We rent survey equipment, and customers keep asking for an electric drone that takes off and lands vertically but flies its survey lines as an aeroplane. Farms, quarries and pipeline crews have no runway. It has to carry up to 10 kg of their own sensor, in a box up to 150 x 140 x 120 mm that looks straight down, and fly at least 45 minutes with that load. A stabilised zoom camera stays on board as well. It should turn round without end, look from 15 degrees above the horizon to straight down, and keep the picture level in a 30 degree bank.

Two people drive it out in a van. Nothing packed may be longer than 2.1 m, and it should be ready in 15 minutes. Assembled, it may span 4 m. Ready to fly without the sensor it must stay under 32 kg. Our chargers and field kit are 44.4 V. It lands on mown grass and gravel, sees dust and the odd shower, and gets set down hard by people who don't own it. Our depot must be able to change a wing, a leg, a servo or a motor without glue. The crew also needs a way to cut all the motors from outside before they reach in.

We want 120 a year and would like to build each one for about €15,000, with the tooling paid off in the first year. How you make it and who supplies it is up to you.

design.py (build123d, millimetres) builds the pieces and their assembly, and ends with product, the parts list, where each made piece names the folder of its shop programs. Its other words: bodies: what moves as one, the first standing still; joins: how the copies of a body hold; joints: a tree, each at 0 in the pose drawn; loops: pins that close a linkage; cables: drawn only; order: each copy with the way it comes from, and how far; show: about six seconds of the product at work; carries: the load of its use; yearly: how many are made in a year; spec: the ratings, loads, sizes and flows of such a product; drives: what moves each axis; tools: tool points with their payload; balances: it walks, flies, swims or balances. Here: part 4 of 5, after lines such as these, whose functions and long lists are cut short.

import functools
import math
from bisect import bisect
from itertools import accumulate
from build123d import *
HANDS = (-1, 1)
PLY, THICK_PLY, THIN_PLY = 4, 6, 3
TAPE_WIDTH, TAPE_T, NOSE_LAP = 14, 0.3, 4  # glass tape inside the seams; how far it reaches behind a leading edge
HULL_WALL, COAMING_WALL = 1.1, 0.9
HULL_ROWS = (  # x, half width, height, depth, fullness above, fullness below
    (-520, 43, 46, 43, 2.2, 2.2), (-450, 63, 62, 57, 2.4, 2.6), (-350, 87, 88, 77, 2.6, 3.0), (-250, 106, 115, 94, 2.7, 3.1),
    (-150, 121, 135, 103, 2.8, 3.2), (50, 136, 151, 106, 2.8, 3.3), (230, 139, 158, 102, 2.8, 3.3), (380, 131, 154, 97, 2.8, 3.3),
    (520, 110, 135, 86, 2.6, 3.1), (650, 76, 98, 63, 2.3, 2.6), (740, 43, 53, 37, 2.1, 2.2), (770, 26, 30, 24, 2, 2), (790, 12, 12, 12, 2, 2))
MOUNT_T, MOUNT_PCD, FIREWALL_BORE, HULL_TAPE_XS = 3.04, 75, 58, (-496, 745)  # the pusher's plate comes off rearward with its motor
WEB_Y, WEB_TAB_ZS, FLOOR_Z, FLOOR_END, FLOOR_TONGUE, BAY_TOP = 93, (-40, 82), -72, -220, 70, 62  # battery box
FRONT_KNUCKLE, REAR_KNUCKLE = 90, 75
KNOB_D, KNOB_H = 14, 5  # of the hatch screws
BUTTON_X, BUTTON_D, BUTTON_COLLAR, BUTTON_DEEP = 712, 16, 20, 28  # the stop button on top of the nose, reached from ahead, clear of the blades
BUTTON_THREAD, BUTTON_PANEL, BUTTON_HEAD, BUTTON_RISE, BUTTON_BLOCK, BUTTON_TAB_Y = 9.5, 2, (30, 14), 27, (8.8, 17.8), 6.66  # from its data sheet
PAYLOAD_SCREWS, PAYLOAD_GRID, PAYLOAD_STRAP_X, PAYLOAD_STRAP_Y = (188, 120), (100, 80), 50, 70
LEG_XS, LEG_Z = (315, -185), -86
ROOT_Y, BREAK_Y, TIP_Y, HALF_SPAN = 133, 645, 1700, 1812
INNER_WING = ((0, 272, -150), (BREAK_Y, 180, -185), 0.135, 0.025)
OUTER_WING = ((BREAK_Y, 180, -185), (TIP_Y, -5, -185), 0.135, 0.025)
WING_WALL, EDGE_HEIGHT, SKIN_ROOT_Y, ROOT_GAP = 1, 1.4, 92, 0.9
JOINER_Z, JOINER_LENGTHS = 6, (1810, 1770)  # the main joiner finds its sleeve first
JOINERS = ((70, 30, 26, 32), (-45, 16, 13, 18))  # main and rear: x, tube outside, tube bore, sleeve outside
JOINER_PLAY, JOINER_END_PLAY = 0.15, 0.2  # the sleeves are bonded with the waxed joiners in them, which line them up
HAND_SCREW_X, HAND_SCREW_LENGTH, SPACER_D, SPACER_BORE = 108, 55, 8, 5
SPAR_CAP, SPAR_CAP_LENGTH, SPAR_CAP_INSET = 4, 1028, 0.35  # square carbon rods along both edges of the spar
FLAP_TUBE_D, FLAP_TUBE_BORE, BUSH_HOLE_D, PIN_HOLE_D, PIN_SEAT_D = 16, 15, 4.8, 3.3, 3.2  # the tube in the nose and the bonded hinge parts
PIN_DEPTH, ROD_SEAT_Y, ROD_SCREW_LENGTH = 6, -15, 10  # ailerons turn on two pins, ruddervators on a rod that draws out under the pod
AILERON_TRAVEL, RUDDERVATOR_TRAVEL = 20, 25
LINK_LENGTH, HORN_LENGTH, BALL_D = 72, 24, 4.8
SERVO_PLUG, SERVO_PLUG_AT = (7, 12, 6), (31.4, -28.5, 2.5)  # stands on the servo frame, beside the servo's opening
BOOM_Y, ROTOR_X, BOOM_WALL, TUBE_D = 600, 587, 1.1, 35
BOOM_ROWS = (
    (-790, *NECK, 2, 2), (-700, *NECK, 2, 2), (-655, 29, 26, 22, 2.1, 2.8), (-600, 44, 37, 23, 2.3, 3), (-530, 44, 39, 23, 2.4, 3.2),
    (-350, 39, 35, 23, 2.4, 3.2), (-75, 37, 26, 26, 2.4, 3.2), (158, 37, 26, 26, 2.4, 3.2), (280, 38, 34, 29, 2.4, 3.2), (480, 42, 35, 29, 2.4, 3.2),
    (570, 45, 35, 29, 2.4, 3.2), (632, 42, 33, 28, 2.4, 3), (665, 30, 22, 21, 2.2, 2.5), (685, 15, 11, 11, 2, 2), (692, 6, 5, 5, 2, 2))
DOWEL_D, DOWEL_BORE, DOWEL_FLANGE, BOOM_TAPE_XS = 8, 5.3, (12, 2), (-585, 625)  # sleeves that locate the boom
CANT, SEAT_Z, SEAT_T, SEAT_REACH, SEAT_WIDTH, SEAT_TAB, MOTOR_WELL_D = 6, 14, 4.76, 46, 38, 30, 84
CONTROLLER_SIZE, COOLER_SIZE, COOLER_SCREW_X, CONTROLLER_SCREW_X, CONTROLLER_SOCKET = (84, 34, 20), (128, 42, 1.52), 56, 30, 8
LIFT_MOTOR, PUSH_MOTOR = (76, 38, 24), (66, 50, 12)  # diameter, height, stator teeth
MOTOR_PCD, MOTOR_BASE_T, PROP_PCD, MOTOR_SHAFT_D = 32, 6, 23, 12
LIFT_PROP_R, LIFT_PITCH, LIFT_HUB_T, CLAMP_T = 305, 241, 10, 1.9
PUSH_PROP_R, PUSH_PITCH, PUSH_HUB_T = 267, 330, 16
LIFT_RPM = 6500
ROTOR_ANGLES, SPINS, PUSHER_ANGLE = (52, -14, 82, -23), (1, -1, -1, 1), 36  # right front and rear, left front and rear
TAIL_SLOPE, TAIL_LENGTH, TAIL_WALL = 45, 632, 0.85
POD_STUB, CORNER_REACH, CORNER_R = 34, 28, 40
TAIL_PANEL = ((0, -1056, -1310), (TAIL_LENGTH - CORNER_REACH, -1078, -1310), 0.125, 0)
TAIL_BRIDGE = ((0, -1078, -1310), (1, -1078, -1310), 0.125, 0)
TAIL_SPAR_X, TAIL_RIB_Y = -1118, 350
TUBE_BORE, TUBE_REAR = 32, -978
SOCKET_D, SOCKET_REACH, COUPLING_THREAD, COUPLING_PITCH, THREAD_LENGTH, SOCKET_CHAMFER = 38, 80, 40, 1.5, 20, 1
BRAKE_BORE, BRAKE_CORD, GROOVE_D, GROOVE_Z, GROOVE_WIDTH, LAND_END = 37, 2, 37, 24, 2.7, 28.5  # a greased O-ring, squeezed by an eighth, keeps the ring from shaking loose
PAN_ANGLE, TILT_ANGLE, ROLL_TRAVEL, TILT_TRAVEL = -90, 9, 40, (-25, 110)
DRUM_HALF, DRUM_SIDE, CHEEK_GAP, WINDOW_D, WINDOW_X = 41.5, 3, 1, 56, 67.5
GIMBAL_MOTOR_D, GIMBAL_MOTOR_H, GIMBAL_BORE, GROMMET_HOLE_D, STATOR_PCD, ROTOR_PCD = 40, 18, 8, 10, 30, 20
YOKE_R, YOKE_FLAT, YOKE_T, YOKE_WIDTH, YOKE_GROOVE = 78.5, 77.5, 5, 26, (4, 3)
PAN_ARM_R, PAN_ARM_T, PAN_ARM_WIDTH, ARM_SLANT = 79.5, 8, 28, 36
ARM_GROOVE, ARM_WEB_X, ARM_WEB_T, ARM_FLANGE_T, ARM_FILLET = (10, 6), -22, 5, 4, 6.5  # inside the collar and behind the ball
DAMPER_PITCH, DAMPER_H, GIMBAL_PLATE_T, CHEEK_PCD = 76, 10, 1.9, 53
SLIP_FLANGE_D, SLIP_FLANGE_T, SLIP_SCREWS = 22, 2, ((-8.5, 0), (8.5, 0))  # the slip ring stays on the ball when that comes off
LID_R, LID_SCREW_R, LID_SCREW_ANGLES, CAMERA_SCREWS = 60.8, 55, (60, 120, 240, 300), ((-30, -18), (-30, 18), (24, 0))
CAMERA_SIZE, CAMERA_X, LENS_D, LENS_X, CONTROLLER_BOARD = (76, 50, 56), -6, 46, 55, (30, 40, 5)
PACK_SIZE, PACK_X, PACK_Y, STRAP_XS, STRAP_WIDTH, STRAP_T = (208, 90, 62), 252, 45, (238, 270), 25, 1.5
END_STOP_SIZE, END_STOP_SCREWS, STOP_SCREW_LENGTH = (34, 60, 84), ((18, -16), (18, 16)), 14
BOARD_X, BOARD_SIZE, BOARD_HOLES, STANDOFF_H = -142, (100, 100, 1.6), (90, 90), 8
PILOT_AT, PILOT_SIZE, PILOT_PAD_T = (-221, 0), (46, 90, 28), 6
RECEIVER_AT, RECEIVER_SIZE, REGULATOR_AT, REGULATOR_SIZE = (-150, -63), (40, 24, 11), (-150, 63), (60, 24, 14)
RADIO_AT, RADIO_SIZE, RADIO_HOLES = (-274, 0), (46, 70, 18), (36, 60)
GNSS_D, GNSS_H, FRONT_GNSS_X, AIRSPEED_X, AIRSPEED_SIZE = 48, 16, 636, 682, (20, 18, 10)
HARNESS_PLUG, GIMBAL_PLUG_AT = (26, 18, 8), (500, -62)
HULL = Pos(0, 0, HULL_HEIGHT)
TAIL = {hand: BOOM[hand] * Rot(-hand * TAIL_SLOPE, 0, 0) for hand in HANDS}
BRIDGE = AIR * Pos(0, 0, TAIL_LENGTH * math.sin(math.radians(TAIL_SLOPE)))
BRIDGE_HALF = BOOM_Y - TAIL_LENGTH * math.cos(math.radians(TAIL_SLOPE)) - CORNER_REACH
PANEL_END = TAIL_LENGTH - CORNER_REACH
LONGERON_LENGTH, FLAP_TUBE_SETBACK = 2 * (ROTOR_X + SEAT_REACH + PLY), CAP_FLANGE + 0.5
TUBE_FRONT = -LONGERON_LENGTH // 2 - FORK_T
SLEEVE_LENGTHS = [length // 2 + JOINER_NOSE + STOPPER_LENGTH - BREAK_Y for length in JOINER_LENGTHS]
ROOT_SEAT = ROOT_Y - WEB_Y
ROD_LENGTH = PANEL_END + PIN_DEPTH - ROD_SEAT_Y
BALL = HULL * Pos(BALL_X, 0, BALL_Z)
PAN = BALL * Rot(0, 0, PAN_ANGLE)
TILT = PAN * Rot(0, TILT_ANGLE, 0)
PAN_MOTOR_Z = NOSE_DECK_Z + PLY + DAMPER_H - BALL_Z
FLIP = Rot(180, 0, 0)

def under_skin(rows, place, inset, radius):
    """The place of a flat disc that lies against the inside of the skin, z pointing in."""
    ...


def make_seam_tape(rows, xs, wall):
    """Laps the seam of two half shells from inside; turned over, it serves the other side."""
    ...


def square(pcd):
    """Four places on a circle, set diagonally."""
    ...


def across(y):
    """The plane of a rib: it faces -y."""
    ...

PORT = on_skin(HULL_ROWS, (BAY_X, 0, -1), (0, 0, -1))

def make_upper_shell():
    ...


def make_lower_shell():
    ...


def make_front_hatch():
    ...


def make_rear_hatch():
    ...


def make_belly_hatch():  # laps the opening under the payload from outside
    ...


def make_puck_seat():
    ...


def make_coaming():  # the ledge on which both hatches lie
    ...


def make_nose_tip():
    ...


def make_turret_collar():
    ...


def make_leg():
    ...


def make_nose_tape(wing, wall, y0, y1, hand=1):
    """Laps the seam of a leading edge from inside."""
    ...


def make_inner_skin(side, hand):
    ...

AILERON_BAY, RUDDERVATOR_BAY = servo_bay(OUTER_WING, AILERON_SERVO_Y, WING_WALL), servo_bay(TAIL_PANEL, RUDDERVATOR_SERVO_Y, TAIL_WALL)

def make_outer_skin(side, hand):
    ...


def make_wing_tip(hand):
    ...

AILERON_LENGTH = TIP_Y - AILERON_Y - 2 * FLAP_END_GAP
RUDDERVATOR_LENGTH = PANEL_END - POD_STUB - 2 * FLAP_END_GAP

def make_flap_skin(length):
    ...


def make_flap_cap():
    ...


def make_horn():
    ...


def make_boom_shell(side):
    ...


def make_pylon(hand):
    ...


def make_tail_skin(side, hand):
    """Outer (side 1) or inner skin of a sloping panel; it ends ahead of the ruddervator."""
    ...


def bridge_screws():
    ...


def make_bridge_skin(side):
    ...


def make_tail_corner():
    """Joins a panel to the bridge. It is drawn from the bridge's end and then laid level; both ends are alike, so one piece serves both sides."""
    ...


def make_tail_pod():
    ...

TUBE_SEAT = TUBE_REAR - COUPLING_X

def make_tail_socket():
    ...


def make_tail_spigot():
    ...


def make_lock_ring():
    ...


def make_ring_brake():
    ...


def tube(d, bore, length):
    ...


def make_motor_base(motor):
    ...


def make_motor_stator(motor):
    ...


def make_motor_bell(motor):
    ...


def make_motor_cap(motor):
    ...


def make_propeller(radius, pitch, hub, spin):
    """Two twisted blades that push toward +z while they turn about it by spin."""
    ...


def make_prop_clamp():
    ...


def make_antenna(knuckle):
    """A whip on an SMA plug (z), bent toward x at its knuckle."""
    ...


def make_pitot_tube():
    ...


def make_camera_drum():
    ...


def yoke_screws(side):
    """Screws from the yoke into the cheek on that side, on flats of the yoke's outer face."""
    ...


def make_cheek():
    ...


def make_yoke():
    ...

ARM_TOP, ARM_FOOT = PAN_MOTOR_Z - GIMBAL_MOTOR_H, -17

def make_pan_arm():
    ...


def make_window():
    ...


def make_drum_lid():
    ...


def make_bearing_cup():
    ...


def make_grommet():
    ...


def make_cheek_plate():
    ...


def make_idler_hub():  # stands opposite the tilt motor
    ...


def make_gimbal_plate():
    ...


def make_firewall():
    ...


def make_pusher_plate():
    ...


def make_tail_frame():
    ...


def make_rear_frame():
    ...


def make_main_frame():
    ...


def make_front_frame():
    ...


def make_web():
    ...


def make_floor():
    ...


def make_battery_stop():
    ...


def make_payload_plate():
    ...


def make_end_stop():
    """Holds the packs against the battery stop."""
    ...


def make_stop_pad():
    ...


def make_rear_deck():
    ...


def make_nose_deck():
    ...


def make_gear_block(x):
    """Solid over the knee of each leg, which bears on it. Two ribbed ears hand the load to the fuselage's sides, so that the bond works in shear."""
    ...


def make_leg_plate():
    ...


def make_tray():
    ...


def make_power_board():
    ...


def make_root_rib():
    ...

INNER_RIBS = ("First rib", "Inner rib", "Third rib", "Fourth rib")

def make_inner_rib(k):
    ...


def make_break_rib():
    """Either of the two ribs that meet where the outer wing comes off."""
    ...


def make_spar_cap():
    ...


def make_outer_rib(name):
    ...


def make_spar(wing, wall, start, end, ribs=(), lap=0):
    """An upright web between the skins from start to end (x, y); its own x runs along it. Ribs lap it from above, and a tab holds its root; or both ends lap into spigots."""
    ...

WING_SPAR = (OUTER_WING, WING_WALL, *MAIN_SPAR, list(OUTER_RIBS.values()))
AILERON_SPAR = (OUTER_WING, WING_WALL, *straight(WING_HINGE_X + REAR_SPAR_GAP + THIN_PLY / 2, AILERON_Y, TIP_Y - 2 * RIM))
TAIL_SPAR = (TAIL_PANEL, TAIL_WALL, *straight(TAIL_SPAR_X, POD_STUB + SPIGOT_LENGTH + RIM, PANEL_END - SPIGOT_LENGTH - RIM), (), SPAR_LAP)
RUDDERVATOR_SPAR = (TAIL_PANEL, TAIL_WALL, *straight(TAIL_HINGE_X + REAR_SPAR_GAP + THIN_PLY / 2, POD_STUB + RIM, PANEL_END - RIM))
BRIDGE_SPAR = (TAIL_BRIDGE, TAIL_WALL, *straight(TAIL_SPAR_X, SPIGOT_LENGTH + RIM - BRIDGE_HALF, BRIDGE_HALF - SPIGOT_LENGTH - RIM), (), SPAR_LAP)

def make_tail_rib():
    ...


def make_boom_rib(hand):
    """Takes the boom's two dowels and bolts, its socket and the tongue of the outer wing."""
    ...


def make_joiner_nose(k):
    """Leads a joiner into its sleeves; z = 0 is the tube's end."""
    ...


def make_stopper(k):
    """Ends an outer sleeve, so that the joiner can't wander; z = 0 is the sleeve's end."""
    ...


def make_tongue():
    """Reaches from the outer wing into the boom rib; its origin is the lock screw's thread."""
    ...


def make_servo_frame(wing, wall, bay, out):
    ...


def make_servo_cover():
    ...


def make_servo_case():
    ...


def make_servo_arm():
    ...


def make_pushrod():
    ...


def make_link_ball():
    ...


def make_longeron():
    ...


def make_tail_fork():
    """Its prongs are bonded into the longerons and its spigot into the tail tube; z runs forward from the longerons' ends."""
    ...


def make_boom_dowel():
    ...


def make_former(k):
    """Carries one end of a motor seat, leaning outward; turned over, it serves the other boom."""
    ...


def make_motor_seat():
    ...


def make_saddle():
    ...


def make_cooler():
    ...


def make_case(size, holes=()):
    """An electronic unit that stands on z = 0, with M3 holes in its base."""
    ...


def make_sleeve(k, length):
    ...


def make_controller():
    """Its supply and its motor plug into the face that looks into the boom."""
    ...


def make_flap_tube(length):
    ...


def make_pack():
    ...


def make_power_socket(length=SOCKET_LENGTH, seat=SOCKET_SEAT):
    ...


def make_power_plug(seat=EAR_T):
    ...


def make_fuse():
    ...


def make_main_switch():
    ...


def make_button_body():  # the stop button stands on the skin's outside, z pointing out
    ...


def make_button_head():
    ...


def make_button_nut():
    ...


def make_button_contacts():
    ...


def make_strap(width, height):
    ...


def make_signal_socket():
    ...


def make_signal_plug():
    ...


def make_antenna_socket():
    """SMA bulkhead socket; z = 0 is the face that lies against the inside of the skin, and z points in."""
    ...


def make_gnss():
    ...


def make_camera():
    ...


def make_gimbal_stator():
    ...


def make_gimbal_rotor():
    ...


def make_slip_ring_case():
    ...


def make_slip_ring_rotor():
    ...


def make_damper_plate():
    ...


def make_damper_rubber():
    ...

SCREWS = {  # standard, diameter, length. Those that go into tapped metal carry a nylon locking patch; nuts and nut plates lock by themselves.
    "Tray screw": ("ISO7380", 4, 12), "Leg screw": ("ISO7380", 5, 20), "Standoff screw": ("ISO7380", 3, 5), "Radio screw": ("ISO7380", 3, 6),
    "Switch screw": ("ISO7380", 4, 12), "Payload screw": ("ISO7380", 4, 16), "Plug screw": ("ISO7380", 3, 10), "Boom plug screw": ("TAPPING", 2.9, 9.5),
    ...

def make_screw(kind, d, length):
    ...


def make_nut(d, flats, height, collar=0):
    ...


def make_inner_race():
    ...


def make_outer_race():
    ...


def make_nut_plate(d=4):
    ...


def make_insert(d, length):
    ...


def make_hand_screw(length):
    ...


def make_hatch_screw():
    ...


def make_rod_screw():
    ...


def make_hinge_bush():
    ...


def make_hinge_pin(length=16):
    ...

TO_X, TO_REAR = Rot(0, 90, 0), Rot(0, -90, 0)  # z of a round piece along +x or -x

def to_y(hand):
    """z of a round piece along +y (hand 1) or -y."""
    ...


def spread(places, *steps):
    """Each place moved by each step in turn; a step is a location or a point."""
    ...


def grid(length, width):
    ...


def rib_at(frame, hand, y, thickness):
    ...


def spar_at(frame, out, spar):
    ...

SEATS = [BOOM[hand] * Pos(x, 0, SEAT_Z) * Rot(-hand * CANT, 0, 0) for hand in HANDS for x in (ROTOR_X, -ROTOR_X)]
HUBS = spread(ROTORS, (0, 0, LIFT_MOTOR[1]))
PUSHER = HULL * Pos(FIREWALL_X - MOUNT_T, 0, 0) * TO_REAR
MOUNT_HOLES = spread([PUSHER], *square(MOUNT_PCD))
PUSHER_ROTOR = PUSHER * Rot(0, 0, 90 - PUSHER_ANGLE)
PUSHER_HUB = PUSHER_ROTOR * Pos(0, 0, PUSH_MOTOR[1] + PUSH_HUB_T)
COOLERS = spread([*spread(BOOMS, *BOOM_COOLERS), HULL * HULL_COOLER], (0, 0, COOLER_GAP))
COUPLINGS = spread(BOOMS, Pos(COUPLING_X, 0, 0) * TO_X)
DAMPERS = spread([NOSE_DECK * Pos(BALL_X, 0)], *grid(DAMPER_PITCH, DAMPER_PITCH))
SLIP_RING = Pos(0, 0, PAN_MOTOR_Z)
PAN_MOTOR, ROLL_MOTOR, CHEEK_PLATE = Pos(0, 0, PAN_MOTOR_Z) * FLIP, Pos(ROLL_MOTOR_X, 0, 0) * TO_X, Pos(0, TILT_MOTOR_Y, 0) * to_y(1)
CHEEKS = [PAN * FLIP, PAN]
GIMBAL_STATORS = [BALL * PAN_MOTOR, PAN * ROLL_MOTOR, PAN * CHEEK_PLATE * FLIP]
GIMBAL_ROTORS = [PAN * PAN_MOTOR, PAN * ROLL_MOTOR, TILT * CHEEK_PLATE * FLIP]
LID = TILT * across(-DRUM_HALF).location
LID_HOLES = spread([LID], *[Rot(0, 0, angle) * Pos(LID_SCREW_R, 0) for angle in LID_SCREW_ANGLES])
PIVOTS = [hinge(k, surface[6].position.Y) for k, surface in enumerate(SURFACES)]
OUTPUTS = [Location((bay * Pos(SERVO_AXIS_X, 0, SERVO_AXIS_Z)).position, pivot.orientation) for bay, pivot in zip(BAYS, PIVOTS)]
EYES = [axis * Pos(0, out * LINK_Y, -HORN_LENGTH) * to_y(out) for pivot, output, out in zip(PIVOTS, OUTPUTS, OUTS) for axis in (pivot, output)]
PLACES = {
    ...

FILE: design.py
    "Lift motor screw": spread(spread(SEATS, Pos(0, 0, -SEAT_T) * FLIP), *square(MOTOR_PCD)),
    "Anticlockwise propeller": [hub for hub, spin in zip(HUBS, SPINS) if spin > 0], "Clockwise propeller": [hub for hub, spin in zip(HUBS, SPINS) if spin < 0],
    "Propeller clamp": spread(HUBS, (0, 0, LIFT_HUB_T)), "Propeller screw": spread(spread(HUBS, (0, 0, LIFT_HUB_T + CLAMP_T)), *square(PROP_PCD)),
    "Pusher motor base": [PUSHER], "Pusher motor stator": [PUSHER], "Pusher motor bell": [PUSHER_ROTOR], "Pusher motor cap": [PUSHER_ROTOR],
    "Pusher motor outer race": spread([PUSHER], (0, 0, 2), (0, 0, PUSH_MOTOR[1] - 14)), "Pusher motor inner race": spread([PUSHER_ROTOR], (0, 0, 2), (0, 0, PUSH_MOTOR[1] - 14)),
    "Pusher plate": [PUSHER * Pos(0, 0, -MOUNT_T)], "Pusher motor screw": spread([PUSHER * Pos(0, 0, -MOUNT_T) * FLIP], *square(MOTOR_PCD)),
    "Mount screw": MOUNT_HOLES, "Mount nut": spread(MOUNT_HOLES, Pos(0, 0, -MOUNT_T - THICK_PLY) * FLIP),
    "Pusher propeller": [PUSHER_HUB * FLIP], "Pusher washer": [PUSHER_HUB], "Pusher nut": [PUSHER_HUB * Pos(0, 0, 1.6)],
    # tail
    "Tail tube": spread(COUPLINGS, (0, 0, TUBE_SEAT)), "Tail socket": COUPLINGS, "Tail spigot": COUPLINGS, "Lock ring": COUPLINGS,
    "Ring brake": spread(COUPLINGS, (0, 0, GROOVE_Z + GROOVE_WIDTH / 2)),
    **dict.fromkeys(("Tail pod", "Tail nose tape"), [TAIL[hand] * Rot(90 + 90 * hand, 0, 0) for hand in HANDS]),
    "Tail corner": spread([TAIL[-1] * Pos(0, PANEL_END), BRIDGE * Pos(0, BRIDGE_HALF)], Rot(-TAIL_SLOPE / 2, 0, 0)),
    **{f"{side} {piece}": [TAIL[hand]] for side, hand in zip(("Right", "Left"), HANDS) for piece in ("tail top skin", "tail bottom skin", "ruddervator servo frame")},
    "Tail spar": [spar_at(TAIL[hand], -hand, TAIL_SPAR) for hand in HANDS], "Ruddervator spar": [spar_at(TAIL[hand], -hand, RUDDERVATOR_SPAR) for hand in HANDS],
    "Tail rib": [rib_at(TAIL[hand], -hand, TAIL_RIB_Y, THIN_PLY) for hand in HANDS],
    "Bridge top skin": [BRIDGE], "Bridge bottom skin": [BRIDGE], "Bridge nose tape": [BRIDGE], "Bridge spar": [spar_at(BRIDGE, 1, BRIDGE_SPAR)], "Bridge screw": spread([BRIDGE], *bridge_screws()),
    # gimbal: pan, roll and tilt in this order
    "Damper foot": DAMPERS, "Damper rubber": DAMPERS, "Damper head": spread(DAMPERS, Pos(0, 0, DAMPER_H) * FLIP),
    "Damper nut": spread(DAMPERS, Pos(0, 0, -PLY) * FLIP) + spread(DAMPERS, (0, 0, DAMPER_H + GIMBAL_PLATE_T)),
    "Gimbal plate": [BALL * Pos(0, 0, PAN_MOTOR_Z)], "Slip ring case": [BALL * SLIP_RING], "Slip ring rotor": [PAN * SLIP_RING],
    "Gimbal stator": GIMBAL_STATORS, "Gimbal rotor": GIMBAL_ROTORS,
    "Pan stator screw": spread([BALL * SLIP_RING * Pos(0, 0, GIMBAL_PLATE_T)], *square(STATOR_PCD)), "Slip ring screw": spread([BALL * SLIP_RING * Pos(0, 0, SLIP_FLANGE_T)], *SLIP_SCREWS),
    "Plate screw": spread(spread(CHEEKS, CHEEK_PLATE * Pos(0, 0, GIMBAL_PLATE_T)), *square(STATOR_PCD)),
    "Rotor screw": spread([GIMBAL_ROTORS[0] * Pos(0, 0, GIMBAL_MOTOR_H + ARM_FLANGE_T), GIMBAL_ROTORS[2] * Pos(0, 0, GIMBAL_MOTOR_H + DRUM_SIDE)], *square(ROTOR_PCD)),
    "Roll stator screw": spread([GIMBAL_STATORS[1] * Pos(0, 0, -PAN_ARM_T) * FLIP], *square(STATOR_PCD)),
    "Roll rotor screw": spread([GIMBAL_ROTORS[1] * Pos(0, 0, GIMBAL_MOTOR_H + YOKE_T)], *square(ROTOR_PCD)),
    "Pan arm": [PAN], "Yoke": [PAN], "Yoke screw": spread([PAN], *yoke_screws(-1), *yoke_screws(1)),
    "Cheek": CHEEKS, "Cheek plate": spread(CHEEKS, CHEEK_PLATE), "Cheek screw": spread(spread(CHEEKS, CHEEK_PLATE * FLIP), *square(CHEEK_PCD)),
    "Idler hub": [CHEEKS[0] * CHEEK_PLATE * FLIP], "Idler inner race": [PAN * across(-DRUM_HALF).location * FLIP], "Idler outer race": [LID * FLIP],
    "Bearing cup": [LID], "Grommet": [PAN * CHEEK_PLATE, PAN * Pos(0, 0, ARM_TOP - ARM_FLANGE_T + GIMBAL_PLATE_T) * FLIP], "Camera drum": [TILT], "Drum lid": [TILT], "Lid screw": LID_HOLES, "Lid insert": spread(LID_HOLES, (0, 0, -DRUM_SIDE)),
    "Camera": [TILT], "Camera screw": spread([LID], *CAMERA_SCREWS), "Gimbal controller": [TILT * Pos(CAMERA_X - 14, CAMERA_SIZE[1] / 2) * to_y(1)],
    "Window": [TILT * Pos(WINDOW_X, 0, 0) * TO_X, HULL * under_skin(HULL_ROWS, PORT, 0, WINDOW_D / 2)],
}


def copies(name, piece):
    return [place * piece for place in PLACES[name]]


if __name__ == "__main__":
    assembly = Compound(children=[
        *copies("Upper shell", make_upper_shell()),  # Upper shell
        *copies("Lower shell", make_lower_shell()),  # Lower shell
        *copies("Coaming", make_coaming()),  # Coaming
        *copies("Front hatch", make_front_hatch()),  # Front hatch
        *copies("Rear hatch", make_rear_hatch()),  # Rear hatch
        *copies("Belly hatch", make_belly_hatch()),  # Belly hatch
        *copies("Hull tape", make_seam_tape(HULL_ROWS, HULL_TAPE_XS, HULL_WALL)),  # Hull tape
        *copies("Puck seat", make_puck_seat()),  # Puck seat
        *copies("Turret collar", make_turret_collar()),  # Turret collar
        *copies("Firewall", make_firewall()),  # Firewall
        *copies("Pusher plate", make_pusher_plate()),  # Pusher plate
        *copies("Tail frame", make_tail_frame()),  # Tail frame
        *copies("Rear frame", make_rear_frame()),  # Rear frame
        *copies("Main frame", make_main_frame()),  # Main frame
        *copies("Front frame", make_front_frame()),  # Front frame
        *copies("Battery stop", make_battery_stop()),  # Battery stop
        *copies("End stop", make_end_stop()),  # End stop
        *copies("Stop pad", make_stop_pad()),  # Stop pad
        *copies("Web", make_web()),  # Web
        *copies("Floor", make_floor()),  # Floor
        *copies("Payload plate", make_payload_plate()),  # Payload plate
        *copies("Payload strap", make_strap(2 * PAYLOAD_STRAP_Y, THICK_PLY)),  # Payload strap
        *copies("Rear deck", make_rear_deck()),  # Rear deck
        *copies("Nose deck", make_nose_deck()),  # Nose deck
        *copies("Leg", make_leg()),  # Leg
        *copies("Leg plate", make_leg_plate()),  # Leg plate
        *copies("Nose tip", make_nose_tip()),  # Nose tip
        *copies("Pitot tube", make_pitot_tube()),  # Pitot tube
        *copies("Antenna socket", make_antenna_socket()),  # Antenna socket
        *copies("Tray", make_tray()),  # Tray
        *copies("Power board", make_power_board()),  # Power board
        *copies("Front gear block", make_gear_block(LEG_XS[0])),  # Front gear block
        *copies("Rear gear block", make_gear_block(LEG_XS[1])),  # Rear gear block
        *copies("Autopilot pad", make_case((*PILOT_SIZE[:2], PILOT_PAD_T))),  # Autopilot pad
        *copies("Autopilot", make_case(PILOT_SIZE)),  # Autopilot
        *copies("Receiver", make_case(RECEIVER_SIZE)),  # Receiver
        *copies("Radio", make_case(RADIO_SIZE, grid(*RADIO_HOLES))),  # Radio
        *copies("GNSS receiver", make_gnss()),  # GNSS receiver
        *copies("Airspeed sensor", make_case(AIRSPEED_SIZE)),  # Airspeed sensor
        *copies("Front antenna", make_antenna(FRONT_KNUCKLE)),  # Front antenna
        *copies("Rear antenna", make_antenna(REAR_KNUCKLE)),  # Rear antenna
        *copies("Standoff", make_nut(3, 5.5, STANDOFF_H)),  # Standoff
        *copies("Battery pack", make_pack()),  # Battery pack
        *copies("Battery dock", make_power_socket()),  # Battery dock
        *copies("Battery plug", make_power_plug(0)),  # Battery plug
        *copies("Main fuse", make_fuse()),  # Main fuse
        *copies("Main switch", make_main_switch()),  # Main switch
        *copies("Button body", make_button_body()),  # Button body
        *copies("Button head", make_button_head()),  # Button head
        *copies("Button nut", make_button_nut()),  # Button nut
        *copies("Button contacts", make_button_contacts()),  # Button contacts
        *copies("Servo regulator", make_case(REGULATOR_SIZE)),  # Servo regulator
        *copies("Harness connector", make_case(HARNESS_PLUG)),  # Harness connector
        *copies("Battery strap", make_strap(2 * PACK_Y + PACK_SIZE[1], 2 * PACK_SIZE[2] + PLY)),  # Battery strap
        *copies("Right inner top skin", make_inner_skin(1, -1)),  # Right inner top skin
        *copies("Right inner bottom skin", make_inner_skin(-1, -1)),  # Right inner bottom skin
        *copies("Right outer top skin", make_outer_skin(1, -1)),  # Right outer top skin
        *copies("Right outer bottom skin", make_outer_skin(-1, -1)),  # Right outer bottom skin
        *copies("Right inner nose tape", make_nose_tape(INNER_WING, WING_WALL, ROOT_Y, BREAK_Y - 1, -1)),  # Right inner nose tape
        *copies("Right outer nose tape", make_nose_tape(OUTER_WING, WING_WALL, BREAK_Y + 1, TIP_Y - 1, -1)),  # Right outer nose tape
        *copies("Right tail top skin", make_tail_skin(1, -1)),  # Right tail top skin
        *copies("Right tail bottom skin", make_tail_skin(-1, -1)),  # Right tail bottom skin
        *copies("Right wing tip", make_wing_tip(-1)),  # Right wing tip
        *copies("Right boom rib", make_boom_rib(-1)),  # Right boom rib
        *copies("Right pylon", make_pylon(-1)),  # Right pylon
        *copies("Right aileron servo frame", make_servo_frame(OUTER_WING, WING_WALL, AILERON_BAY, -1)),  # Right aileron servo frame
        *copies("Right ruddervator servo frame", make_servo_frame(TAIL_PANEL, TAIL_WALL, RUDDERVATOR_BAY, 1)),  # Right ruddervator servo frame
        *copies("Left inner top skin", make_inner_skin(1, 1)),  # Left inner top skin
        *copies("Left inner bottom skin", make_inner_skin(-1, 1)),  # Left inner bottom skin
        *copies("Left outer top skin", make_outer_skin(1, 1)),  # Left outer top skin
        *copies("Left outer bottom skin", make_outer_skin(-1, 1)),  # Left outer bottom skin
        *copies("Left inner nose tape", make_nose_tape(INNER_WING, WING_WALL, ROOT_Y, BREAK_Y - 1, 1)),  # Left inner nose tape
        *copies("Left outer nose tape", make_nose_tape(OUTER_WING, WING_WALL, BREAK_Y + 1, TIP_Y - 1, 1)),  # Left outer nose tape
        *copies("Left tail top skin", make_tail_skin(1, 1)),  # Left tail top skin
        *copies("Left tail bottom skin", make_tail_skin(-1, 1)),  # Left tail bottom skin
        *copies("Left wing tip", make_wing_tip(1)),  # Left wing tip
        *copies("Left boom rib", make_boom_rib(1)),  # Left boom rib
        *copies("Left pylon", make_pylon(1)),  # Left pylon
        *copies("Left aileron servo frame", make_servo_frame(OUTER_WING, WING_WALL, AILERON_BAY, 1)),  # Left aileron servo frame
        *copies("Left ruddervator servo frame", make_servo_frame(TAIL_PANEL, TAIL_WALL, RUDDERVATOR_BAY, -1)),  # Left ruddervator servo frame
        *copies("Main joiner", tube(*JOINERS[0][1:3], JOINER_LENGTHS[0])),  # Main joiner
        *copies("Main centre sleeve", make_sleeve(0, 2 * ROOT_Y)),  # Main centre sleeve
        *copies("Main inner sleeve", make_sleeve(0, BREAK_Y - ROOT_Y)),  # Main inner sleeve
        *copies("Main outer sleeve", make_sleeve(0, SLEEVE_LENGTHS[0])),  # Main outer sleeve
        *copies("Main joiner nose", make_joiner_nose(0)),  # Main joiner nose
        *copies("Main stopper", make_stopper(0)),  # Main stopper
        *copies("Rear joiner", tube(*JOINERS[1][1:3], JOINER_LENGTHS[1])),  # Rear joiner
        *copies("Rear centre sleeve", make_sleeve(1, 2 * ROOT_Y)),  # Rear centre sleeve
        *copies("Rear inner sleeve", make_sleeve(1, BREAK_Y - ROOT_Y)),  # Rear inner sleeve
        *copies("Rear outer sleeve", make_sleeve(1, SLEEVE_LENGTHS[1])),  # Rear outer sleeve
        *copies("Rear joiner nose", make_joiner_nose(1)),  # Rear joiner nose
        *copies("Rear stopper", make_stopper(1)),  # Rear stopper
        *copies("Root rib", make_root_rib()),  # Root rib
        *copies("First rib", make_inner_rib(0)),  # First rib
        *copies("Inner rib", make_inner_rib(1)),  # Inner rib
        *copies("Third rib", make_inner_rib(2)),  # Third rib
        *copies("Fourth rib", make_inner_rib(3)),  # Fourth rib
        *copies("Break rib", make_break_rib()),  # Break rib
        *copies("Tail rib", make_tail_rib()),  # Tail rib
        *copies("Tongue", make_tongue()),  # Tongue
        *copies("Hand screw", make_hand_screw(HAND_SCREW_LENGTH)),  # Hand screw
        *copies("Hinge pin", make_hinge_pin()),  # Hinge pin
        *copies("Hinge rod", make_hinge_pin(ROD_LENGTH)),  # Hinge rod
        *copies("Rod screw", make_rod_screw()),  # Rod screw
        *copies("Rod insert", make_insert(6, ROD_SCREW_LENGTH)),  # Rod insert
        *copies("Hinge bush", make_hinge_bush()),  # Hinge bush
        *copies("Horn", make_horn()),  # Horn
        *copies("Servo case", make_servo_case()),  # Servo case
        *copies("Servo arm", make_servo_arm()),  # Servo arm
        *copies("Servo cover", make_servo_cover()),  # Servo cover
        *copies("Servo plug", make_case(SERVO_PLUG)),  # Servo plug
        *copies("Pushrod", make_pushrod()),  # Pushrod
        *copies("Link ball", make_link_ball()),  # Link ball
        *copies("Motor seat", make_motor_seat()),  # Motor seat
        *copies("Saddle", make_saddle()),  # Saddle
        *copies("Cooler", make_cooler()),  # Cooler
        *copies("Tail socket", make_tail_socket()),  # Tail socket
        *copies("Tail spigot", make_tail_spigot()),  # Tail spigot
        *copies("Lock ring", make_lock_ring()),  # Lock ring
        *copies("Tail pod", make_tail_pod()),  # Tail pod
        *copies("Tail corner", make_tail_corner()),  # Tail corner
        *copies("Bay rib", make_outer_rib("Bay rib")),  # Bay rib
        *copies("Sleeve rib", make_outer_rib("Sleeve rib")),  # Sleeve rib
        *copies("Hinge rib", make_outer_rib("Hinge rib")),  # Hinge rib
        *copies("Servo rib", make_outer_rib("Servo rib")),  # Servo rib
        *copies("Middle rib", make_outer_rib("Middle rib")),  # Middle rib
        *copies("Aileron rib", make_outer_rib("Aileron rib")),  # Aileron rib
        *copies("Outer rib", make_outer_rib("Outer rib")),  # Outer rib
        *copies("Wing spar", make_spar(*WING_SPAR)),  # Wing spar
        *copies("Aileron spar", make_spar(*AILERON_SPAR)),  # Aileron spar
        *copies("Tail spar", make_spar(*TAIL_SPAR)),  # Tail spar
        *copies("Ruddervator spar", make_spar(*RUDDERVATOR_SPAR)),  # Ruddervator spar
        *copies("Bridge spar", make_spar(*BRIDGE_SPAR)),  # Bridge spar
        *copies("Root spacer", tube(SPACER_D, SPACER_BORE, ROOT_Y - WEB_Y - PLY)),  # Root spacer
        *copies("Root socket", make_power_socket(ROOT_SEAT + 4, ROOT_SEAT)),  # Root socket
        *copies("Boom socket", make_power_socket()),  # Boom socket
        *copies("Signal socket", make_signal_socket()),  # Signal socket
        *copies("Power plug", make_power_plug()),  # Power plug
        *copies("Signal plug", make_signal_plug()),  # Signal plug
        *copies("Aileron skin", make_flap_skin(AILERON_LENGTH)),  # Aileron skin
        *copies("Ruddervator skin", make_flap_skin(RUDDERVATOR_LENGTH)),  # Ruddervator skin
        *copies("End cap", make_flap_cap()),  # End cap
        *copies("Boom top shell", make_boom_shell(1)),  # Boom top shell
        *copies("Boom bottom shell", make_boom_shell(-1)),  # Boom bottom shell
        *copies("Boom tape", make_seam_tape(BOOM_ROWS, BOOM_TAPE_XS, BOOM_WALL)),  # Boom tape
        *copies("Tail fork", make_tail_fork()),  # Tail fork
        *copies("Boom dowel", make_boom_dowel()),  # Boom dowel
        *copies("Nose former", make_former(0)),  # Nose former
        *copies("Front former", make_former(1)),  # Front former
        *copies("Rear former", make_former(2)),  # Rear former
        *copies("Neck former", make_former(3)),  # Neck former
        *copies("Motor controller", make_controller()),  # Motor controller
        *copies("Lift motor base", make_motor_base(LIFT_MOTOR)),  # Lift motor base
        *copies("Lift motor stator", make_motor_stator(LIFT_MOTOR)),  # Lift motor stator
        *copies("Lift motor bell", make_motor_bell(LIFT_MOTOR)),  # Lift motor bell
        *copies("Lift motor cap", make_motor_cap(LIFT_MOTOR)),  # Lift motor cap
        *copies("Lift motor outer race", make_outer_race()),  # Lift motor outer race
        *copies("Lift motor inner race", make_inner_race()),  # Lift motor inner race
        *copies("Pusher motor base", make_motor_base(PUSH_MOTOR)),  # Pusher motor base
        *copies("Pusher motor stator", make_motor_stator(PUSH_MOTOR)),  # Pusher motor stator
        *copies("Pusher motor bell", make_motor_bell(PUSH_MOTOR)),  # Pusher motor bell
        *copies("Pusher motor cap", make_motor_cap(PUSH_MOTOR)),  # Pusher motor cap
        *copies("Pusher motor outer race", make_outer_race()),  # Pusher motor outer race
        *copies("Pusher motor inner race", make_inner_race()),  # Pusher motor inner race
        *copies("Anticlockwise propeller", make_propeller(LIFT_PROP_R, LIFT_PITCH, LIFT_HUB_T, 1)),  # Anticlockwise propeller
        *copies("Clockwise propeller", make_propeller(LIFT_PROP_R, LIFT_PITCH, LIFT_HUB_T, -1)),  # Clockwise propeller
        *copies("Pusher propeller", make_propeller(PUSH_PROP_R, PUSH_PITCH, PUSH_HUB_T, 1)),  # Pusher propeller
        *copies("Propeller clamp", make_prop_clamp()),  # Propeller clamp
        *copies("Tail tube", tube(TUBE_D, TUBE_BORE, TUBE_FRONT - TUBE_REAR)),  # Tail tube
        *copies("Bridge top skin", make_bridge_skin(1)),  # Bridge top skin
        *copies("Bridge bottom skin", make_bridge_skin(-1)),  # Bridge bottom skin
        *copies("Bridge nose tape", make_nose_tape(TAIL_BRIDGE, TAIL_WALL, 1 - BRIDGE_HALF, BRIDGE_HALF - 1)),  # Bridge nose tape
        *copies("Tail nose tape", make_nose_tape(TAIL_PANEL, TAIL_WALL, POD_STUB + 1, PANEL_END - 1)),  # Tail nose tape
        *copies("Damper foot", make_damper_plate()),  # Damper foot
        *copies("Damper head", make_damper_plate()),  # Damper head
        *copies("Damper rubber", make_damper_rubber()),  # Damper rubber
        *copies("Gimbal plate", make_gimbal_plate()),  # Gimbal plate
        *copies("Slip ring case", make_slip_ring_case()),  # Slip ring case
        *copies("Slip ring rotor", make_slip_ring_rotor()),  # Slip ring rotor
        *copies("Gimbal stator", make_gimbal_stator()),  # Gimbal stator
        *copies("Gimbal rotor", make_gimbal_rotor()),  # Gimbal rotor
        *copies("Pan arm", make_pan_arm()),  # Pan arm
        *copies("Yoke", make_yoke()),  # Yoke
        *copies("Cheek", make_cheek()),  # Cheek
        *copies("Cheek plate", make_cheek_plate()),  # Cheek plate
        *copies("Idler hub", make_idler_hub()),  # Idler hub
        *copies("Bearing cup", make_bearing_cup()),  # Bearing cup
        *copies("Grommet", make_grommet()),  # Grommet
        *copies("Camera drum", make_camera_drum()),  # Camera drum
        *copies("Drum lid", make_drum_lid()),  # Drum lid
        *copies("Camera", make_camera()),  # Camera
        *copies("Window", make_window()),  # Window
        *copies("Gimbal controller", make_case(CONTROLLER_BOARD)),  # Gimbal controller
        *copies("Idler inner race", make_inner_race()),  # Idler inner race
        *copies("Idler outer race", make_outer_race()),  # Idler outer race
        *copies("Hatch nut", make_nut_plate()),  # Hatch nut
        *copies("Tray nut", make_nut_plate()),  # Tray nut
        *copies("Stop nut", make_nut_plate()),  # Stop nut
        *copies("Root nut", make_nut_plate()),  # Root nut
        *copies("Cooler nut", make_nut_plate()),  # Cooler nut
        *copies("Payload nut", make_nut_plate()),  # Payload nut
        *copies("Switch nut", make_nut_plate()),  # Switch nut
        *copies("Mount nut", make_nut_plate()),  # Mount nut

        *copies("Plug nut", make_nut_plate(3)),  # Plug nut
        *copies("Boom nut", make_nut_plate(5)),  # Boom nut
        *copies("Lid insert", make_insert(3, 4)),  # Lid insert
        *copies("Link nut", make_nut(2, 4, 2.2, 0.6)),  # Link nut
        *copies("Ring brake", make_ring_brake()),  # Ring brake
        *copies("Longeron", make_longeron()),  # Longeron
        *copies("Spar cap", make_spar_cap()),  # Spar cap
        *copies("Aileron tube", make_flap_tube(AILERON_LENGTH)),  # Aileron tube
        *copies("Ruddervator tube", make_flap_tube(RUDDERVATOR_LENGTH)),  # Ruddervator tube
        *copies("Damper nut", make_nut(4, 7, 5, 1.8)),  # Damper nut
        *copies("Pusher nut", make_nut(8, 13, 9.2, 2.4)),  # Pusher nut
        *copies("Pusher washer", tube(16, 8.4, 1.6)),  # Pusher washer
        *copies("Hatch screw", make_hatch_screw()),  # Hatch screw
        *copies("Tray screw", make_screw(*SCREWS["Tray screw"])),  # Tray screw
        *copies("Stop screw", make_hand_screw(STOP_SCREW_LENGTH)),  # Stop screw
        *copies("Leg screw", make_screw(*SCREWS["Leg screw"])),  # Leg screw
        *copies("Standoff screw", make_screw(*SCREWS["Standoff screw"])),  # Standoff screw
        *copies("Radio screw", make_screw(*SCREWS["Radio screw"])),  # Radio screw
        *copies("Lock screw", make_screw(*SCREWS["Lock screw"])),  # Lock screw
        *copies("Boom bolt", make_screw(*SCREWS["Boom bolt"])),  # Boom bolt
        *copies("Cooler screw", make_screw(*SCREWS["Cooler screw"])),  # Cooler screw
        *copies("Controller screw", make_screw(*SCREWS["Controller screw"])),  # Controller screw
        *copies("Lift motor screw", make_screw(*SCREWS["Lift motor screw"])),  # Lift motor screw
        *copies("Pusher motor screw", make_screw(*SCREWS["Pusher motor screw"])),  # Pusher motor screw
        *copies("Propeller screw", make_screw(*SCREWS["Propeller screw"])),  # Propeller screw
        *copies("Servo screw", make_screw(*SCREWS["Servo screw"])),  # Servo screw
        *copies("Cover screw", make_screw(*SCREWS["Cover screw"])),  # Cover screw
        *copies("Link screw", make_screw(*SCREWS["Link screw"])),  # Link screw
        *copies("Bridge screw", make_screw(*SCREWS["Bridge screw"])),  # Bridge screw
        *copies("Pan stator screw", make_screw(*SCREWS["Pan stator screw"])),  # Pan stator screw
        *copies("Plate screw", make_screw(*SCREWS["Plate screw"])),  # Plate screw
        *copies("Rotor screw", make_screw(*SCREWS["Rotor screw"])),  # Rotor screw
        *copies("Roll stator screw", make_screw(*SCREWS["Roll stator screw"])),  # Roll stator screw
        *copies("Roll rotor screw", make_screw(*SCREWS["Roll rotor screw"])),  # Roll rotor screw
        *copies("Yoke screw", make_screw(*SCREWS["Yoke screw"])),  # Yoke screw
        *copies("Cheek screw", make_screw(*SCREWS["Cheek screw"])),  # Cheek screw
        *copies("Lid screw", make_screw(*SCREWS["Lid screw"])),  # Lid screw
        *copies("Camera screw", make_screw(*SCREWS["Camera screw"])),  # Camera screw
        *copies("Slip ring screw", make_screw(*SCREWS["Slip ring screw"])),  # Slip ring screw
        *copies("Switch screw", make_screw(*SCREWS["Switch screw"])),  # Switch screw
        *copies("Payload screw", make_screw(*SCREWS["Payload screw"])),  # Payload screw
        *copies("Plug screw", make_screw(*SCREWS["Plug screw"])),  # Plug screw
        *copies("Boom plug screw", make_screw(*SCREWS["Boom plug screw"])),  # Boom plug screw
        *copies("Mount screw", make_screw(*SCREWS["Mount screw"])),  # Mount screw
        *copies("Tip screw", make_screw(*SCREWS["Tip screw"])),  # Tip screw
    ])


# ---- The product

X, Y, Z = Vector(1, 0, 0), Vector(0, 1, 0), Vector(0, 0, 1)
SIDES = ("Right", "Left")
ROTOR_NAMES = ("right front rotor", "right rear rotor", "left front rotor", "left rear rotor")
SURFACE_NAMES = ("right aileron", "left aileron", "right ruddervator", "left ruddervator")
TRAVELS = (AILERON_TRAVEL, AILERON_TRAVEL, RUDDERVATOR_TRAVEL, RUDDERVATOR_TRAVEL)
FLAP_TUBES = ("Aileron tube-1", "Aileron tube-2", "Ruddervator tube-1", "Ruddervator tube-2")
PROPELLERS = ("Anticlockwise propeller-1", "Clockwise propeller-1", "Clockwise propeller-2", "Anticlockwise propeller-2")


def of(name, k=0, shares=1):
    """The copies of a piece, or the k-th of so many equal shares of them."""
    count = len(PLACES[name]) // shares
    return [f"{name}-{n + 1}" for n in range(k * count, (k + 1) * count)]


def one(name, k=0):
    return f"{name}-{k + 1}"


def point(place, at=(0, 0, 0)):
    return [round(v, 3) for v in (place * Pos(*at)).position]


def way(place, direction=Z):
    return [round(v, 6) for v in ((place * Pos(*direction)).position - place.position).normalized()]


def made(names, material, finish):
    return {name: {"folder": name.lower().replace(" ", "_"), "material": material, "finish": finish} for name in names}


def bought(what, material, finish, grams, threads=()):
    return {"bought": what, "material": material, "finish": finish, "grams": grams, **({"threads": list(threads)} if threads else {})}


def thread(d, start, end, male=False, pitch=None):
    return {"male": male, "d": d, "pitch": pitch or {2: 0.4, 3: 0.5, 4: 0.7, 5: 0.8, 6: 1, 8: 1.25}[d], "from": list(start), "to": list(end)}


def tapped(d, places, z0, z1):
    return [thread(d, (*at, z0), (*at, z1)) for at in places]


def handed(*pieces):
    return [f"{side} {piece}" for side in SIDES for piece in pieces]


def carbon_tube(d, bore, length):
    return bought(f"roll-wrapped carbon tube {d:g} x {bore:g}, {length:g} long", "carbon fibre", "black plastic", round(1.55e-3 * math.pi / 4 * (d * d - bore * bore) * length))


def motor(name, what, size, grams, cap_threads):
    parts = (("base", "aluminium", "black paint", tapped(4, square(MOTOR_PCD), 0, MOTOR_BASE_T)), ("stator", "steel and copper", "copper", ()), ("bell", "steel", "black paint", ()),
             ("cap", "aluminium", "aluminium", cap_threads), ("outer race", "steel", "steel", ()), ("inner race", "steel", "steel", ()))
    return {f"{name} {part}": bought(f"brushless outrunner motor {size[0]} x {size[1]}, {what}", material, finish, mass, threads) for (part, material, finish, threads), mass in zip(parts, grams)}


SERVO, LINK = "wing servo, steel gears, 7.4 V, 2.4 N m", f"pushrod with two ball links M2, {LINK_LENGTH} between centres"
GIMBAL_MOTOR, DAMPER = "hollow-shaft gimbal motor 40 x 18 with encoder and driver, 12 V, 0.3 N m", "silicone gel mount 10 x 10 M4, 3 N/mm, two studs 10 mm"
STOP_BUTTON, POWER = "emergency stop button 16 mm, 30 mm head, twist release, 1 NC", "keyed, 2 poles 180 A and 12 signal pins, with flange"
SLIP, STUD = "capsule slip ring, 12 ways, 2 A", [thread(4, (0, 0, 0), (0, 0, -10), True)]
PIECES = {
    **made(("Upper shell", "Lower shell", "Coaming", "Front hatch", "Rear hatch", "Belly hatch", "Boom top shell", "Boom bottom shell", "Bridge top skin", "Bridge bottom skin", "Aileron skin", "Ruddervator skin",
            *handed(*[f"{panel} {face} skin" for panel in ("inner", "outer", "tail") for face in ("top", "bottom")])), "PC", "white paint"),
    **made(("Servo cover",), "PC", "white plastic"),
    **made(("Turret collar", "Puck seat", "Tail pod", "Tail corner", "End cap", "Cheek", "Camera drum", "Drum lid", *handed("wing tip", "pylon")), "PA12", "white paint"),
    **made(("Front gear block", "Rear gear block", "End stop", "Saddle", "Main joiner nose", "Rear joiner nose", "Main stopper", "Rear stopper",
            *handed("boom rib", "aileron servo frame", "ruddervator servo frame")), "PA12", "light grey plastic"),
    **made(("Horn",), "PA12", "black plastic"),
    **made(("Firewall", "Tail frame", "Rear frame", "Main frame", "Front frame", "Battery stop", "Web", "Floor", "Payload plate", "Rear deck", "Nose deck", "Root rib", *INNER_RIBS, "Break rib",
            "Bay rib", "Hinge rib", "Servo rib", "Middle rib", "Aileron rib", "Outer rib", "Tail rib", "Wing spar", "Aileron spar", "Tail spar", "Ruddervator spar", "Bridge spar", "Nose former",
            "Front former", "Rear former", "Neck former"), "plywood", "plywood"),
    **made(("Tray",), "phenolic laminate", "black plastic"),
    **made(("Leg", "Pan arm", "Yoke"), "aluminium 6061-T6", "white paint"),
    **made(("Motor seat", "Cooler", "Tongue", "Gimbal plate", "Cheek plate", "Idler hub", "Bearing cup", "Propeller clamp", "Pusher plate", "Leg plate", "Sleeve rib", "Tail fork", "Boom dowel"),
           "aluminium 6061-T6", "aluminium"),
    **made(("Nose tip",), "aluminium 6061-T6", "white paint"),
    **made(("Tail socket",), "aluminium 7075-T6", "aluminium"),
    **made(("Tail spigot", "Lock ring"), "aluminium 7075-T6", "black anodised"),
    **made(("Power board",), "FR4", "green plastic"),
    **{name: {"bought": f"{kind} {'M' * (kind != 'TAPPING')}{d}x{length}"} for name, (kind, d, length) in SCREWS.items()},
    **{name: {"bought": what} for name, what in (
        ("Rod insert", f"INSERT M6x{ROD_SCREW_LENGTH}"), ("Lid insert", "INSERT M3x4"), ("Link nut", "ISO10511 M2"), ("Damper nut", "ISO10511 M4"), ("Pusher nut", "ISO7040 M8"),
        ("Pusher washer", "ISO7089 M8"), ("Ring brake", f"ORING {BRAKE_BORE}x{BRAKE_CORD}"),
        ("Hinge pin", "ISO2338 3x16"), ("Idler inner race", "BEARING 6801"), ("Idler outer race", "BEARING 6801"))},
    **{f"{name} nut": bought(f"self-locking bond-on nut plate M{d}", "stainless steel", "stainless steel", grams, tapped(d, [(0, 0)], 0, d + 1))
       for d, grams, names in ((3, 1.1, ("Plug",)), (4, 1.9, ("Hatch", "Tray", "Stop", "Root", "Cooler", "Payload", "Switch", "Mount")), (5, 2.2, ("Boom",))) for name in names},
    "Hatch screw": bought(f"captive thumb screw M4 x 10, nylon head {KNOB_D} x {KNOB_H}", "stainless steel and PA6", "white plastic", 1.8, [thread(4, (0, 0, 0), (0, 0, -10), True)]),
    "Stop screw": bought(f"knurled thumb screw M4 x {STOP_SCREW_LENGTH}", "stainless steel", "stainless steel", 11, [thread(4, (0, 0, 0), (0, 0, -STOP_SCREW_LENGTH), True)]),
    "Rod screw": bought(f"slotted hollow screw M6 x {ROD_SCREW_LENGTH}, 3.1 bore, nylon", "PA6", "white plastic", 0.5, [thread(6, (0, 0, 0), (0, 0, -ROD_SCREW_LENGTH), True)]),
    "Hinge rod": bought(f"pultruded carbon rod 3, {ROD_LENGTH} long", "carbon fibre", "black plastic", 7),
    **{name: bought(f"glass seam tape, {length:.0f} long, laid in epoxy", "glass fibre", "light grey plastic", round(1.7e-3 * TAPE_WIDTH * TAPE_T * length, 1)) for names, length in (
        (["Hull tape"], HULL_TAPE_XS[1] - HULL_TAPE_XS[0]), (["Boom tape"], BOOM_TAPE_XS[1] - BOOM_TAPE_XS[0]), (handed("inner nose tape"), BREAK_Y - ROOT_Y),
        (handed("outer nose tape"), TIP_Y - BREAK_Y), (["Tail nose tape"], PANEL_END - POD_STUB), (["Bridge nose tape"], 2 * BRIDGE_HALF)) for name in names},
    "Hand screw": bought(f"knurled thumb screw M4 x {HAND_SCREW_LENGTH}", "stainless steel", "stainless steel", 15, [thread(4, (0, 0, 0), (0, 0, -HAND_SCREW_LENGTH), True)]),
    "Standoff": bought("brass standoff M3, 8 long, tapped through", "brass", "brass", 1.4, tapped(3, [(0, 0)], 0, STANDOFF_H)),
    "Hinge bush": bought("flanged plain bush 3 x 4.5 x 5, flange 7.5, plastic", "filled pa6 with solid lubricant", "dark grey plastic", 0.09),
    **{name: entry for which, (_, d, bore, sleeve), length, outer in zip(("Main", "Rear"), JOINERS, JOINER_LENGTHS, SLEEVE_LENGTHS) for name, entry in (
        (f"{which} joiner", carbon_tube(d, bore, length)), (f"{which} centre sleeve", carbon_tube(sleeve, d + JOINER_PLAY, 2 * ROOT_Y)),
        (f"{which} inner sleeve", carbon_tube(sleeve, d + JOINER_PLAY, BREAK_Y - ROOT_Y)), (f"{which} outer sleeve", carbon_tube(sleeve, d + JOINER_PLAY, outer)))},
    "Root spacer": carbon_tube(SPACER_D, SPACER_BORE, ROOT_Y - WEB_Y - PLY),
    "Tail tube": carbon_tube(TUBE_D, TUBE_BORE, TUBE_FRONT - TUBE_REAR),
    **{f"{name} tube": carbon_tube(FLAP_TUBE_D, FLAP_TUBE_BORE, length - 2 * FLAP_TUBE_SETBACK) for name, length in (("Aileron", AILERON_LENGTH), ("Ruddervator", RUDDERVATOR_LENGTH))},
    "Longeron": bought(f"pultruded carbon box tube 20 x 10 x 1, {LONGERON_LENGTH} long", "carbon fibre", "black plastic", 109),
    "Spar cap": bought(f"pultruded square carbon rod 4 x 4, {SPAR_CAP_LENGTH} long", "carbon fibre", "black plastic", 25),
    **motor("Lift motor", "170 rpm/V, 44 V, 3.6 kW peak, with angle sensor", LIFT_MOTOR, (60, 250, 95, 65, 4, 2), tapped(3, square(PROP_PCD), LIFT_MOTOR[1], LIFT_MOTOR[1] - 6)),
    **motor("Pusher motor", "190 rpm/V, 44 V, 2.8 kW, with angle sensor", PUSH_MOTOR, (55, 320, 130, 70, 4, 2), [thread(8, (0, 0, PUSH_MOTOR[1] + 8), (0, 0, PUSH_MOTOR[1] + PUSH_HUB_T + 14), True)]),
    "Anticlockwise propeller": bought("carbon propeller 24 x 9.5 inch, anticlockwise", "carbon fibre", "grey plastic", 80),
    "Clockwise propeller": bought("carbon propeller 24 x 9.5 inch, clockwise", "carbon fibre", "grey plastic", 80),
    "Pusher propeller": bought("carbon propeller 21 x 13 inch", "carbon fibre", "grey plastic", 85),
    "Motor controller": bought("brushless motor controller 44 V 100 A, with propeller parking and keyed sockets", "aluminium", "black paint", 110, tapped(3, [(end * CONTROLLER_SCREW_X, 0) for end in HANDS], 0, 6)),
    "Servo case": bought(SERVO, "aluminium", "black paint", 42), "Servo arm": bought(SERVO, "aluminium", "black paint", 3),
    "Servo plug": bought("keyed servo plug and socket, 3 pins 5 A, held by its spring contacts", "PA6 and brass", "black plastic", 2),
    "Pushrod": bought(LINK, "steel", "blackened steel", 4), "Link ball": bought(LINK, "steel", "steel", 0.5),
    "Battery pack": bought("lithium-ion battery pack 6S 22.2 V 30 Ah, with protection, thermistor, leads and pull loop", "lithium cells", "dark grey plastic", 2600),
    "Battery dock": bought("keyed anti-spark battery socket, 2 poles 220 A, with flange", "PA6 and brass", "yellow plastic", 26),
    "Battery plug": bought("keyed anti-spark battery plug, 2 poles 220 A", "PA6 and brass", "yellow plastic", 22),
    "Main fuse": bought("bolt-down fuse 200 A 58 V in a covered holder", "PA6 and copper", "black plastic", 35),
    "Main switch": bought("solid-state main switch 60 V 250 A, 500 A for 10 s, with precharge, current sensor, stop input and a fused 15 A tap", "aluminium and copper", "black paint", 190),
    "Button body": bought(STOP_BUTTON, "PA6", "black plastic", 5, [thread(BUTTON_D, (0, 0, -0.5), (0, 0, -BUTTON_THREAD), True, 1)]), "Button head": bought(STOP_BUTTON, "PA6", "red plastic", 6),
    "Button nut": bought(STOP_BUTTON, "PA6", "black plastic", 1.5, [thread(BUTTON_D, (0, 0, -5.9), (0, 0, -BUTTON_PANEL), False, 1)]), "Button contacts": bought(STOP_BUTTON, "PA6", "dark grey plastic", 5),
    "Servo regulator": bought("redundant servo regulator 44 V to 7.4 V, two channels of 15 A", "aluminium", "aluminium", 50),
    "Harness connector": bought("keyed latching plug and socket, 12 pins 5 A", "PA6 and brass", "black plastic", 6),
    "Stop pad": bought("self-adhesive foam pad 60 x 84 x 6", "foam", "black", 2),
    "Payload strap": {**bought("hook and loop strap 25 wide", "fabric", "black", 16), "flexible": True},
    "Battery strap": {**bought("hook and loop battery strap 25 wide", "fabric", "black", 16), "flexible": True},
    "Root socket": bought(f"long blind-mate socket, contacts floating by 1 mm, {POWER}", "PA6 and brass", "black plastic", 38),
    "Boom socket": bought(f"blind-mate socket, side entry, contacts floating by 1 mm, {POWER}", "PA6 and brass", "black plastic", 28),
    "Power plug": bought(f"blind-mate plug, {POWER}", "PA6 and brass", "black plastic", 24),
    "Signal socket": bought("self-centring panel socket, 4 concentric poles 5 A", "PA6 and brass", "black plastic", 5),
    "Signal plug": bought("panel plug, 4 concentric poles 5 A", "PA6 and brass", "black plastic", 5),
    "Autopilot": bought("autopilot with three inertial sensors, barometer and servo rail, two 5 V inputs", "aluminium", "dark grey paint", 95),
    "Autopilot pad": bought("self-adhesive damping pad", "foam", "black", 3), "Receiver": bought("manual-control receiver 2.4 GHz, 5 V", "ABS", "black plastic", 12),
    "Radio": bought("data and video radio, 12 V 8 W", "aluminium", "aluminium", 110, tapped(3, grid(*RADIO_HOLES), 0, 6)),
    "GNSS receiver": bought("RTK GNSS receiver with antenna and compass, 5 V", "ABS", "black plastic", 40), "Airspeed sensor": bought("differential airspeed sensor, 5 V", "ABS", "black plastic", 6),
    "Pitot tube": bought("pitot-static tube 8 x 52, M6", "aluminium", "aluminium", 7, [thread(6, (0, 0, 0), (0, 0, -15), True)]),
    **{f"{end} antenna": bought(f"whip antenna, SMA plug, knuckle set at {angle} degrees", "ABS", "black plastic", 20, [thread(6.35, (0, 0, 0), (0, 0, 7), False, 0.706)])
       for end, angle in (("Front", FRONT_KNUCKLE), ("Rear", REAR_KNUCKLE))},
    "Antenna socket": bought("SMA bulkhead socket", "brass", "brass", 4, [thread(6.35, (0, 0, 0), (0, 0, -8), True, 0.706)]),
    "Damper foot": bought(DAMPER, "zinc steel", "zinc steel", 1.5, STUD), "Damper head": bought(DAMPER, "zinc steel", "zinc steel", 1.5, STUD),
    "Damper rubber": bought(DAMPER, "silicone gel", "black", 0.7),
    "Grommet": bought("cable grommet, 8 bore, for a 10 hole", "rubber", "black", 0.1),
    "Slip ring case": bought(SLIP, "ABS", "black plastic", 8), "Slip ring rotor": bought(SLIP, "ABS", "black plastic", 2),
    "Gimbal stator": bought(GIMBAL_MOTOR, "aluminium", "aluminium", 42, tapped(3, square(STATOR_PCD), 0, 5) + tapped(2, SLIP_SCREWS, 0, 5)),
    "Gimbal rotor": bought(GIMBAL_MOTOR, "aluminium", "aluminium", 33, tapped(3, square(ROTOR_PCD), GIMBAL_MOTOR_H, GIMBAL_MOTOR_H - 5)),
    "Camera": bought("zoom camera module 30x, 12 V", "aluminium", "black paint", 255, [thread(3, (x, -CAMERA_SIZE[1] / 2, z), (x, 6 - CAMERA_SIZE[1] / 2, z)) for x, z in CAMERA_SCREWS]),
    "Gimbal controller": bought("gimbal controller with inertial sensor, 12 V", "FR4", "green plastic", 10), "Window": bought("coated window glass 56 x 2", "glass", "black glass", 12),
}
PIECES["Tail socket"]["threads"] = [thread(COUPLING_THREAD, (0, 0, 0), (0, 0, THREAD_LENGTH), True, COUPLING_PITCH)]
PIECES["Lock ring"]["threads"] = [thread(COUPLING_THREAD, (0, 0, 0), (0, 0, THREAD_LENGTH), False, COUPLING_PITCH)]

# What moves, and what drives it

BODIES, JOINTS, LOOPS, DRIVES = {"airframe": []}, [], [], []


def joint(name, on, place, axis, moving, limits=None):
    BODIES[name] = moving
    JOINTS.append({"name": name, "type": "hinge", "on": on, "moves": name, "at": point(place), "axis": way(place, axis), **({"range": list(limits)} if limits else {})})


def drive(name, fixed, moving, rated, peak, speed):
    DRIVES.append({"joint": name, "by": [fixed, moving], "rated": rated, "peak": peak, "speed": speed})


for k, name in enumerate(ROTOR_NAMES):
    joint(name, "airframe", SEATS[k], Z * SPINS[k], [PROPELLERS[k], *[copy for piece in ("Lift motor bell", "Lift motor cap", "Lift motor inner race", "Propeller clamp", "Propeller screw") for copy in of(piece, k, 4)]])
    drive(name, one("Lift motor stator", k), one("Lift motor bell", k), 3.2, 4.8, 6 * LIFT_RPM)
joint("pusher", "airframe", PUSHER, -Z, [copy for piece in ("motor bell", "motor cap", "motor inner race", "propeller", "washer", "nut") for copy in of(f"Pusher {piece}")])
drive("pusher", "Pusher motor stator-1", "Pusher motor bell-1", 2.5, 3.8, 6 * 7000)
for k, (name, travel) in enumerate(zip(SURFACE_NAMES, TRAVELS)):
    on_horn, on_arm = ([one(piece, 2 * k + end) for piece in ("Link ball", "Link screw", "Link nut")] for end in (0, 1))
    skins = of(("Aileron skin", "Ruddervator skin")[k // 2], k % 2, 2)
    joint(f"{name} servo", "airframe", OUTPUTS[k], -Y, [one("Servo arm", k), *on_arm], (-travel, travel))
    joint(name, "airframe", PIVOTS[k], -Y, [*skins, FLAP_TUBES[k], *of("End cap", k, 4), *of("Hinge bush", k, 4), one("Horn", k), *on_horn], (-travel, travel))
    joint(f"{name} pushrod", f"{name} servo", EYES[2 * k + 1], Z, [one("Pushrod", k)], (-travel, travel))
    LOOPS.append({"between": [f"{name} pushrod", name], "at": point(EYES[2 * k]), "axis": way(EYES[2 * k])})
    drive(f"{name} servo", one("Servo case", k), one("Servo arm", k), 1.5, 2.4, 400)
joint("pan", "airframe", PAN, Z, ["Pan arm-1", "Grommet-2", "Gimbal rotor-1", "Gimbal stator-2", "Slip ring rotor-1", *of("Rotor screw", 0, 2), *of("Roll stator screw")])
joint("roll", "pan", PAN, X, ["Yoke-1", "Gimbal rotor-2", "Gimbal stator-3", "Idler hub-1", "Idler inner race-1", "Grommet-1", *of("Plate screw"),
                              *[copy for piece in ("Roll rotor screw", "Yoke screw", "Cheek", "Cheek plate", "Cheek screw") for copy in of(piece)]], (-ROLL_TRAVEL, ROLL_TRAVEL))
joint("tilt", "roll", PAN, Y, ["Camera drum-1", "Gimbal rotor-3", "Drum lid-1", "Bearing cup-1", "Idler outer race-1", "Camera-1", "Gimbal controller-1", "Window-1", *of("Rotor screw", 1, 2),
                               *of("Lid screw"), *of("Lid insert"), *of("Camera screw")], [end - TILT_ANGLE for end in TILT_TRAVEL])
for k, (name, speed) in enumerate((("pan", 100), ("roll", 60), ("tilt", 100))):
    drive(name, one("Gimbal stator", k), one("Gimbal rotor", k), 0.15, 0.3, speed)

# Order of assembly, with the bonds that each step makes

JOINS = []


def listed(names):
    return [names] if isinstance(names, str) else list(names)


def join(names, to, kind="glue"):
    JOINS.extend([a, b, kind] for a in listed(names) for b in listed(to))


def put(names, frame=None, direction=Z, travel=0, to=(), kind="glue"):
    """One step: these copies come along a direction of a frame, and are joined to those others."""
    join(names, to, kind)
    return [{"put": listed(names), **({"from": way(frame, direction), "travel": travel} if frame else {})}]


def fit(names, travel=20, to=(), kind="glue", direction=Z):
    """Steps for copies that come along their own axes, such as screws: one for each direction."""
    join(names, to, kind)
    steps = {}
    for copy in listed(names):
        name, number = copy.rsplit("-", 1)
        steps.setdefault(tuple(way(PLACES[name][int(number) - 1], direction)), []).append(copy)
    return [{"put": copies, "from": list(axis), "travel": travel} for axis, copies in steps.items()]


def group(name, steps, *arrival):
    """What is built aside, and then put."""
    return [{"group": name, "steps": steps}, *put(f"@{name}", *arrival)]


def moves(names, frame, *path):
    return [{"put": listed(names), "path": [[round(v, 3) for v in (frame * Pos(*move)).position - frame.position] for move in path]}]


def controller_steps(k):
    unit = put(one("Cooler", k)) + fit(one("Motor controller", k), 25) + fit(of("Controller screw", k, 5))
    return group(f"controller {k + 1}", unit, COOLERS[k], Z, 40) + fit(of("Cooler screw", k, 5))


def motor_parts(name, k, count):
    return [copy for part in ("base", "stator", "bell", "cap", "outer race", "inner race") for copy in of(f"{name} {part}", k, count)]
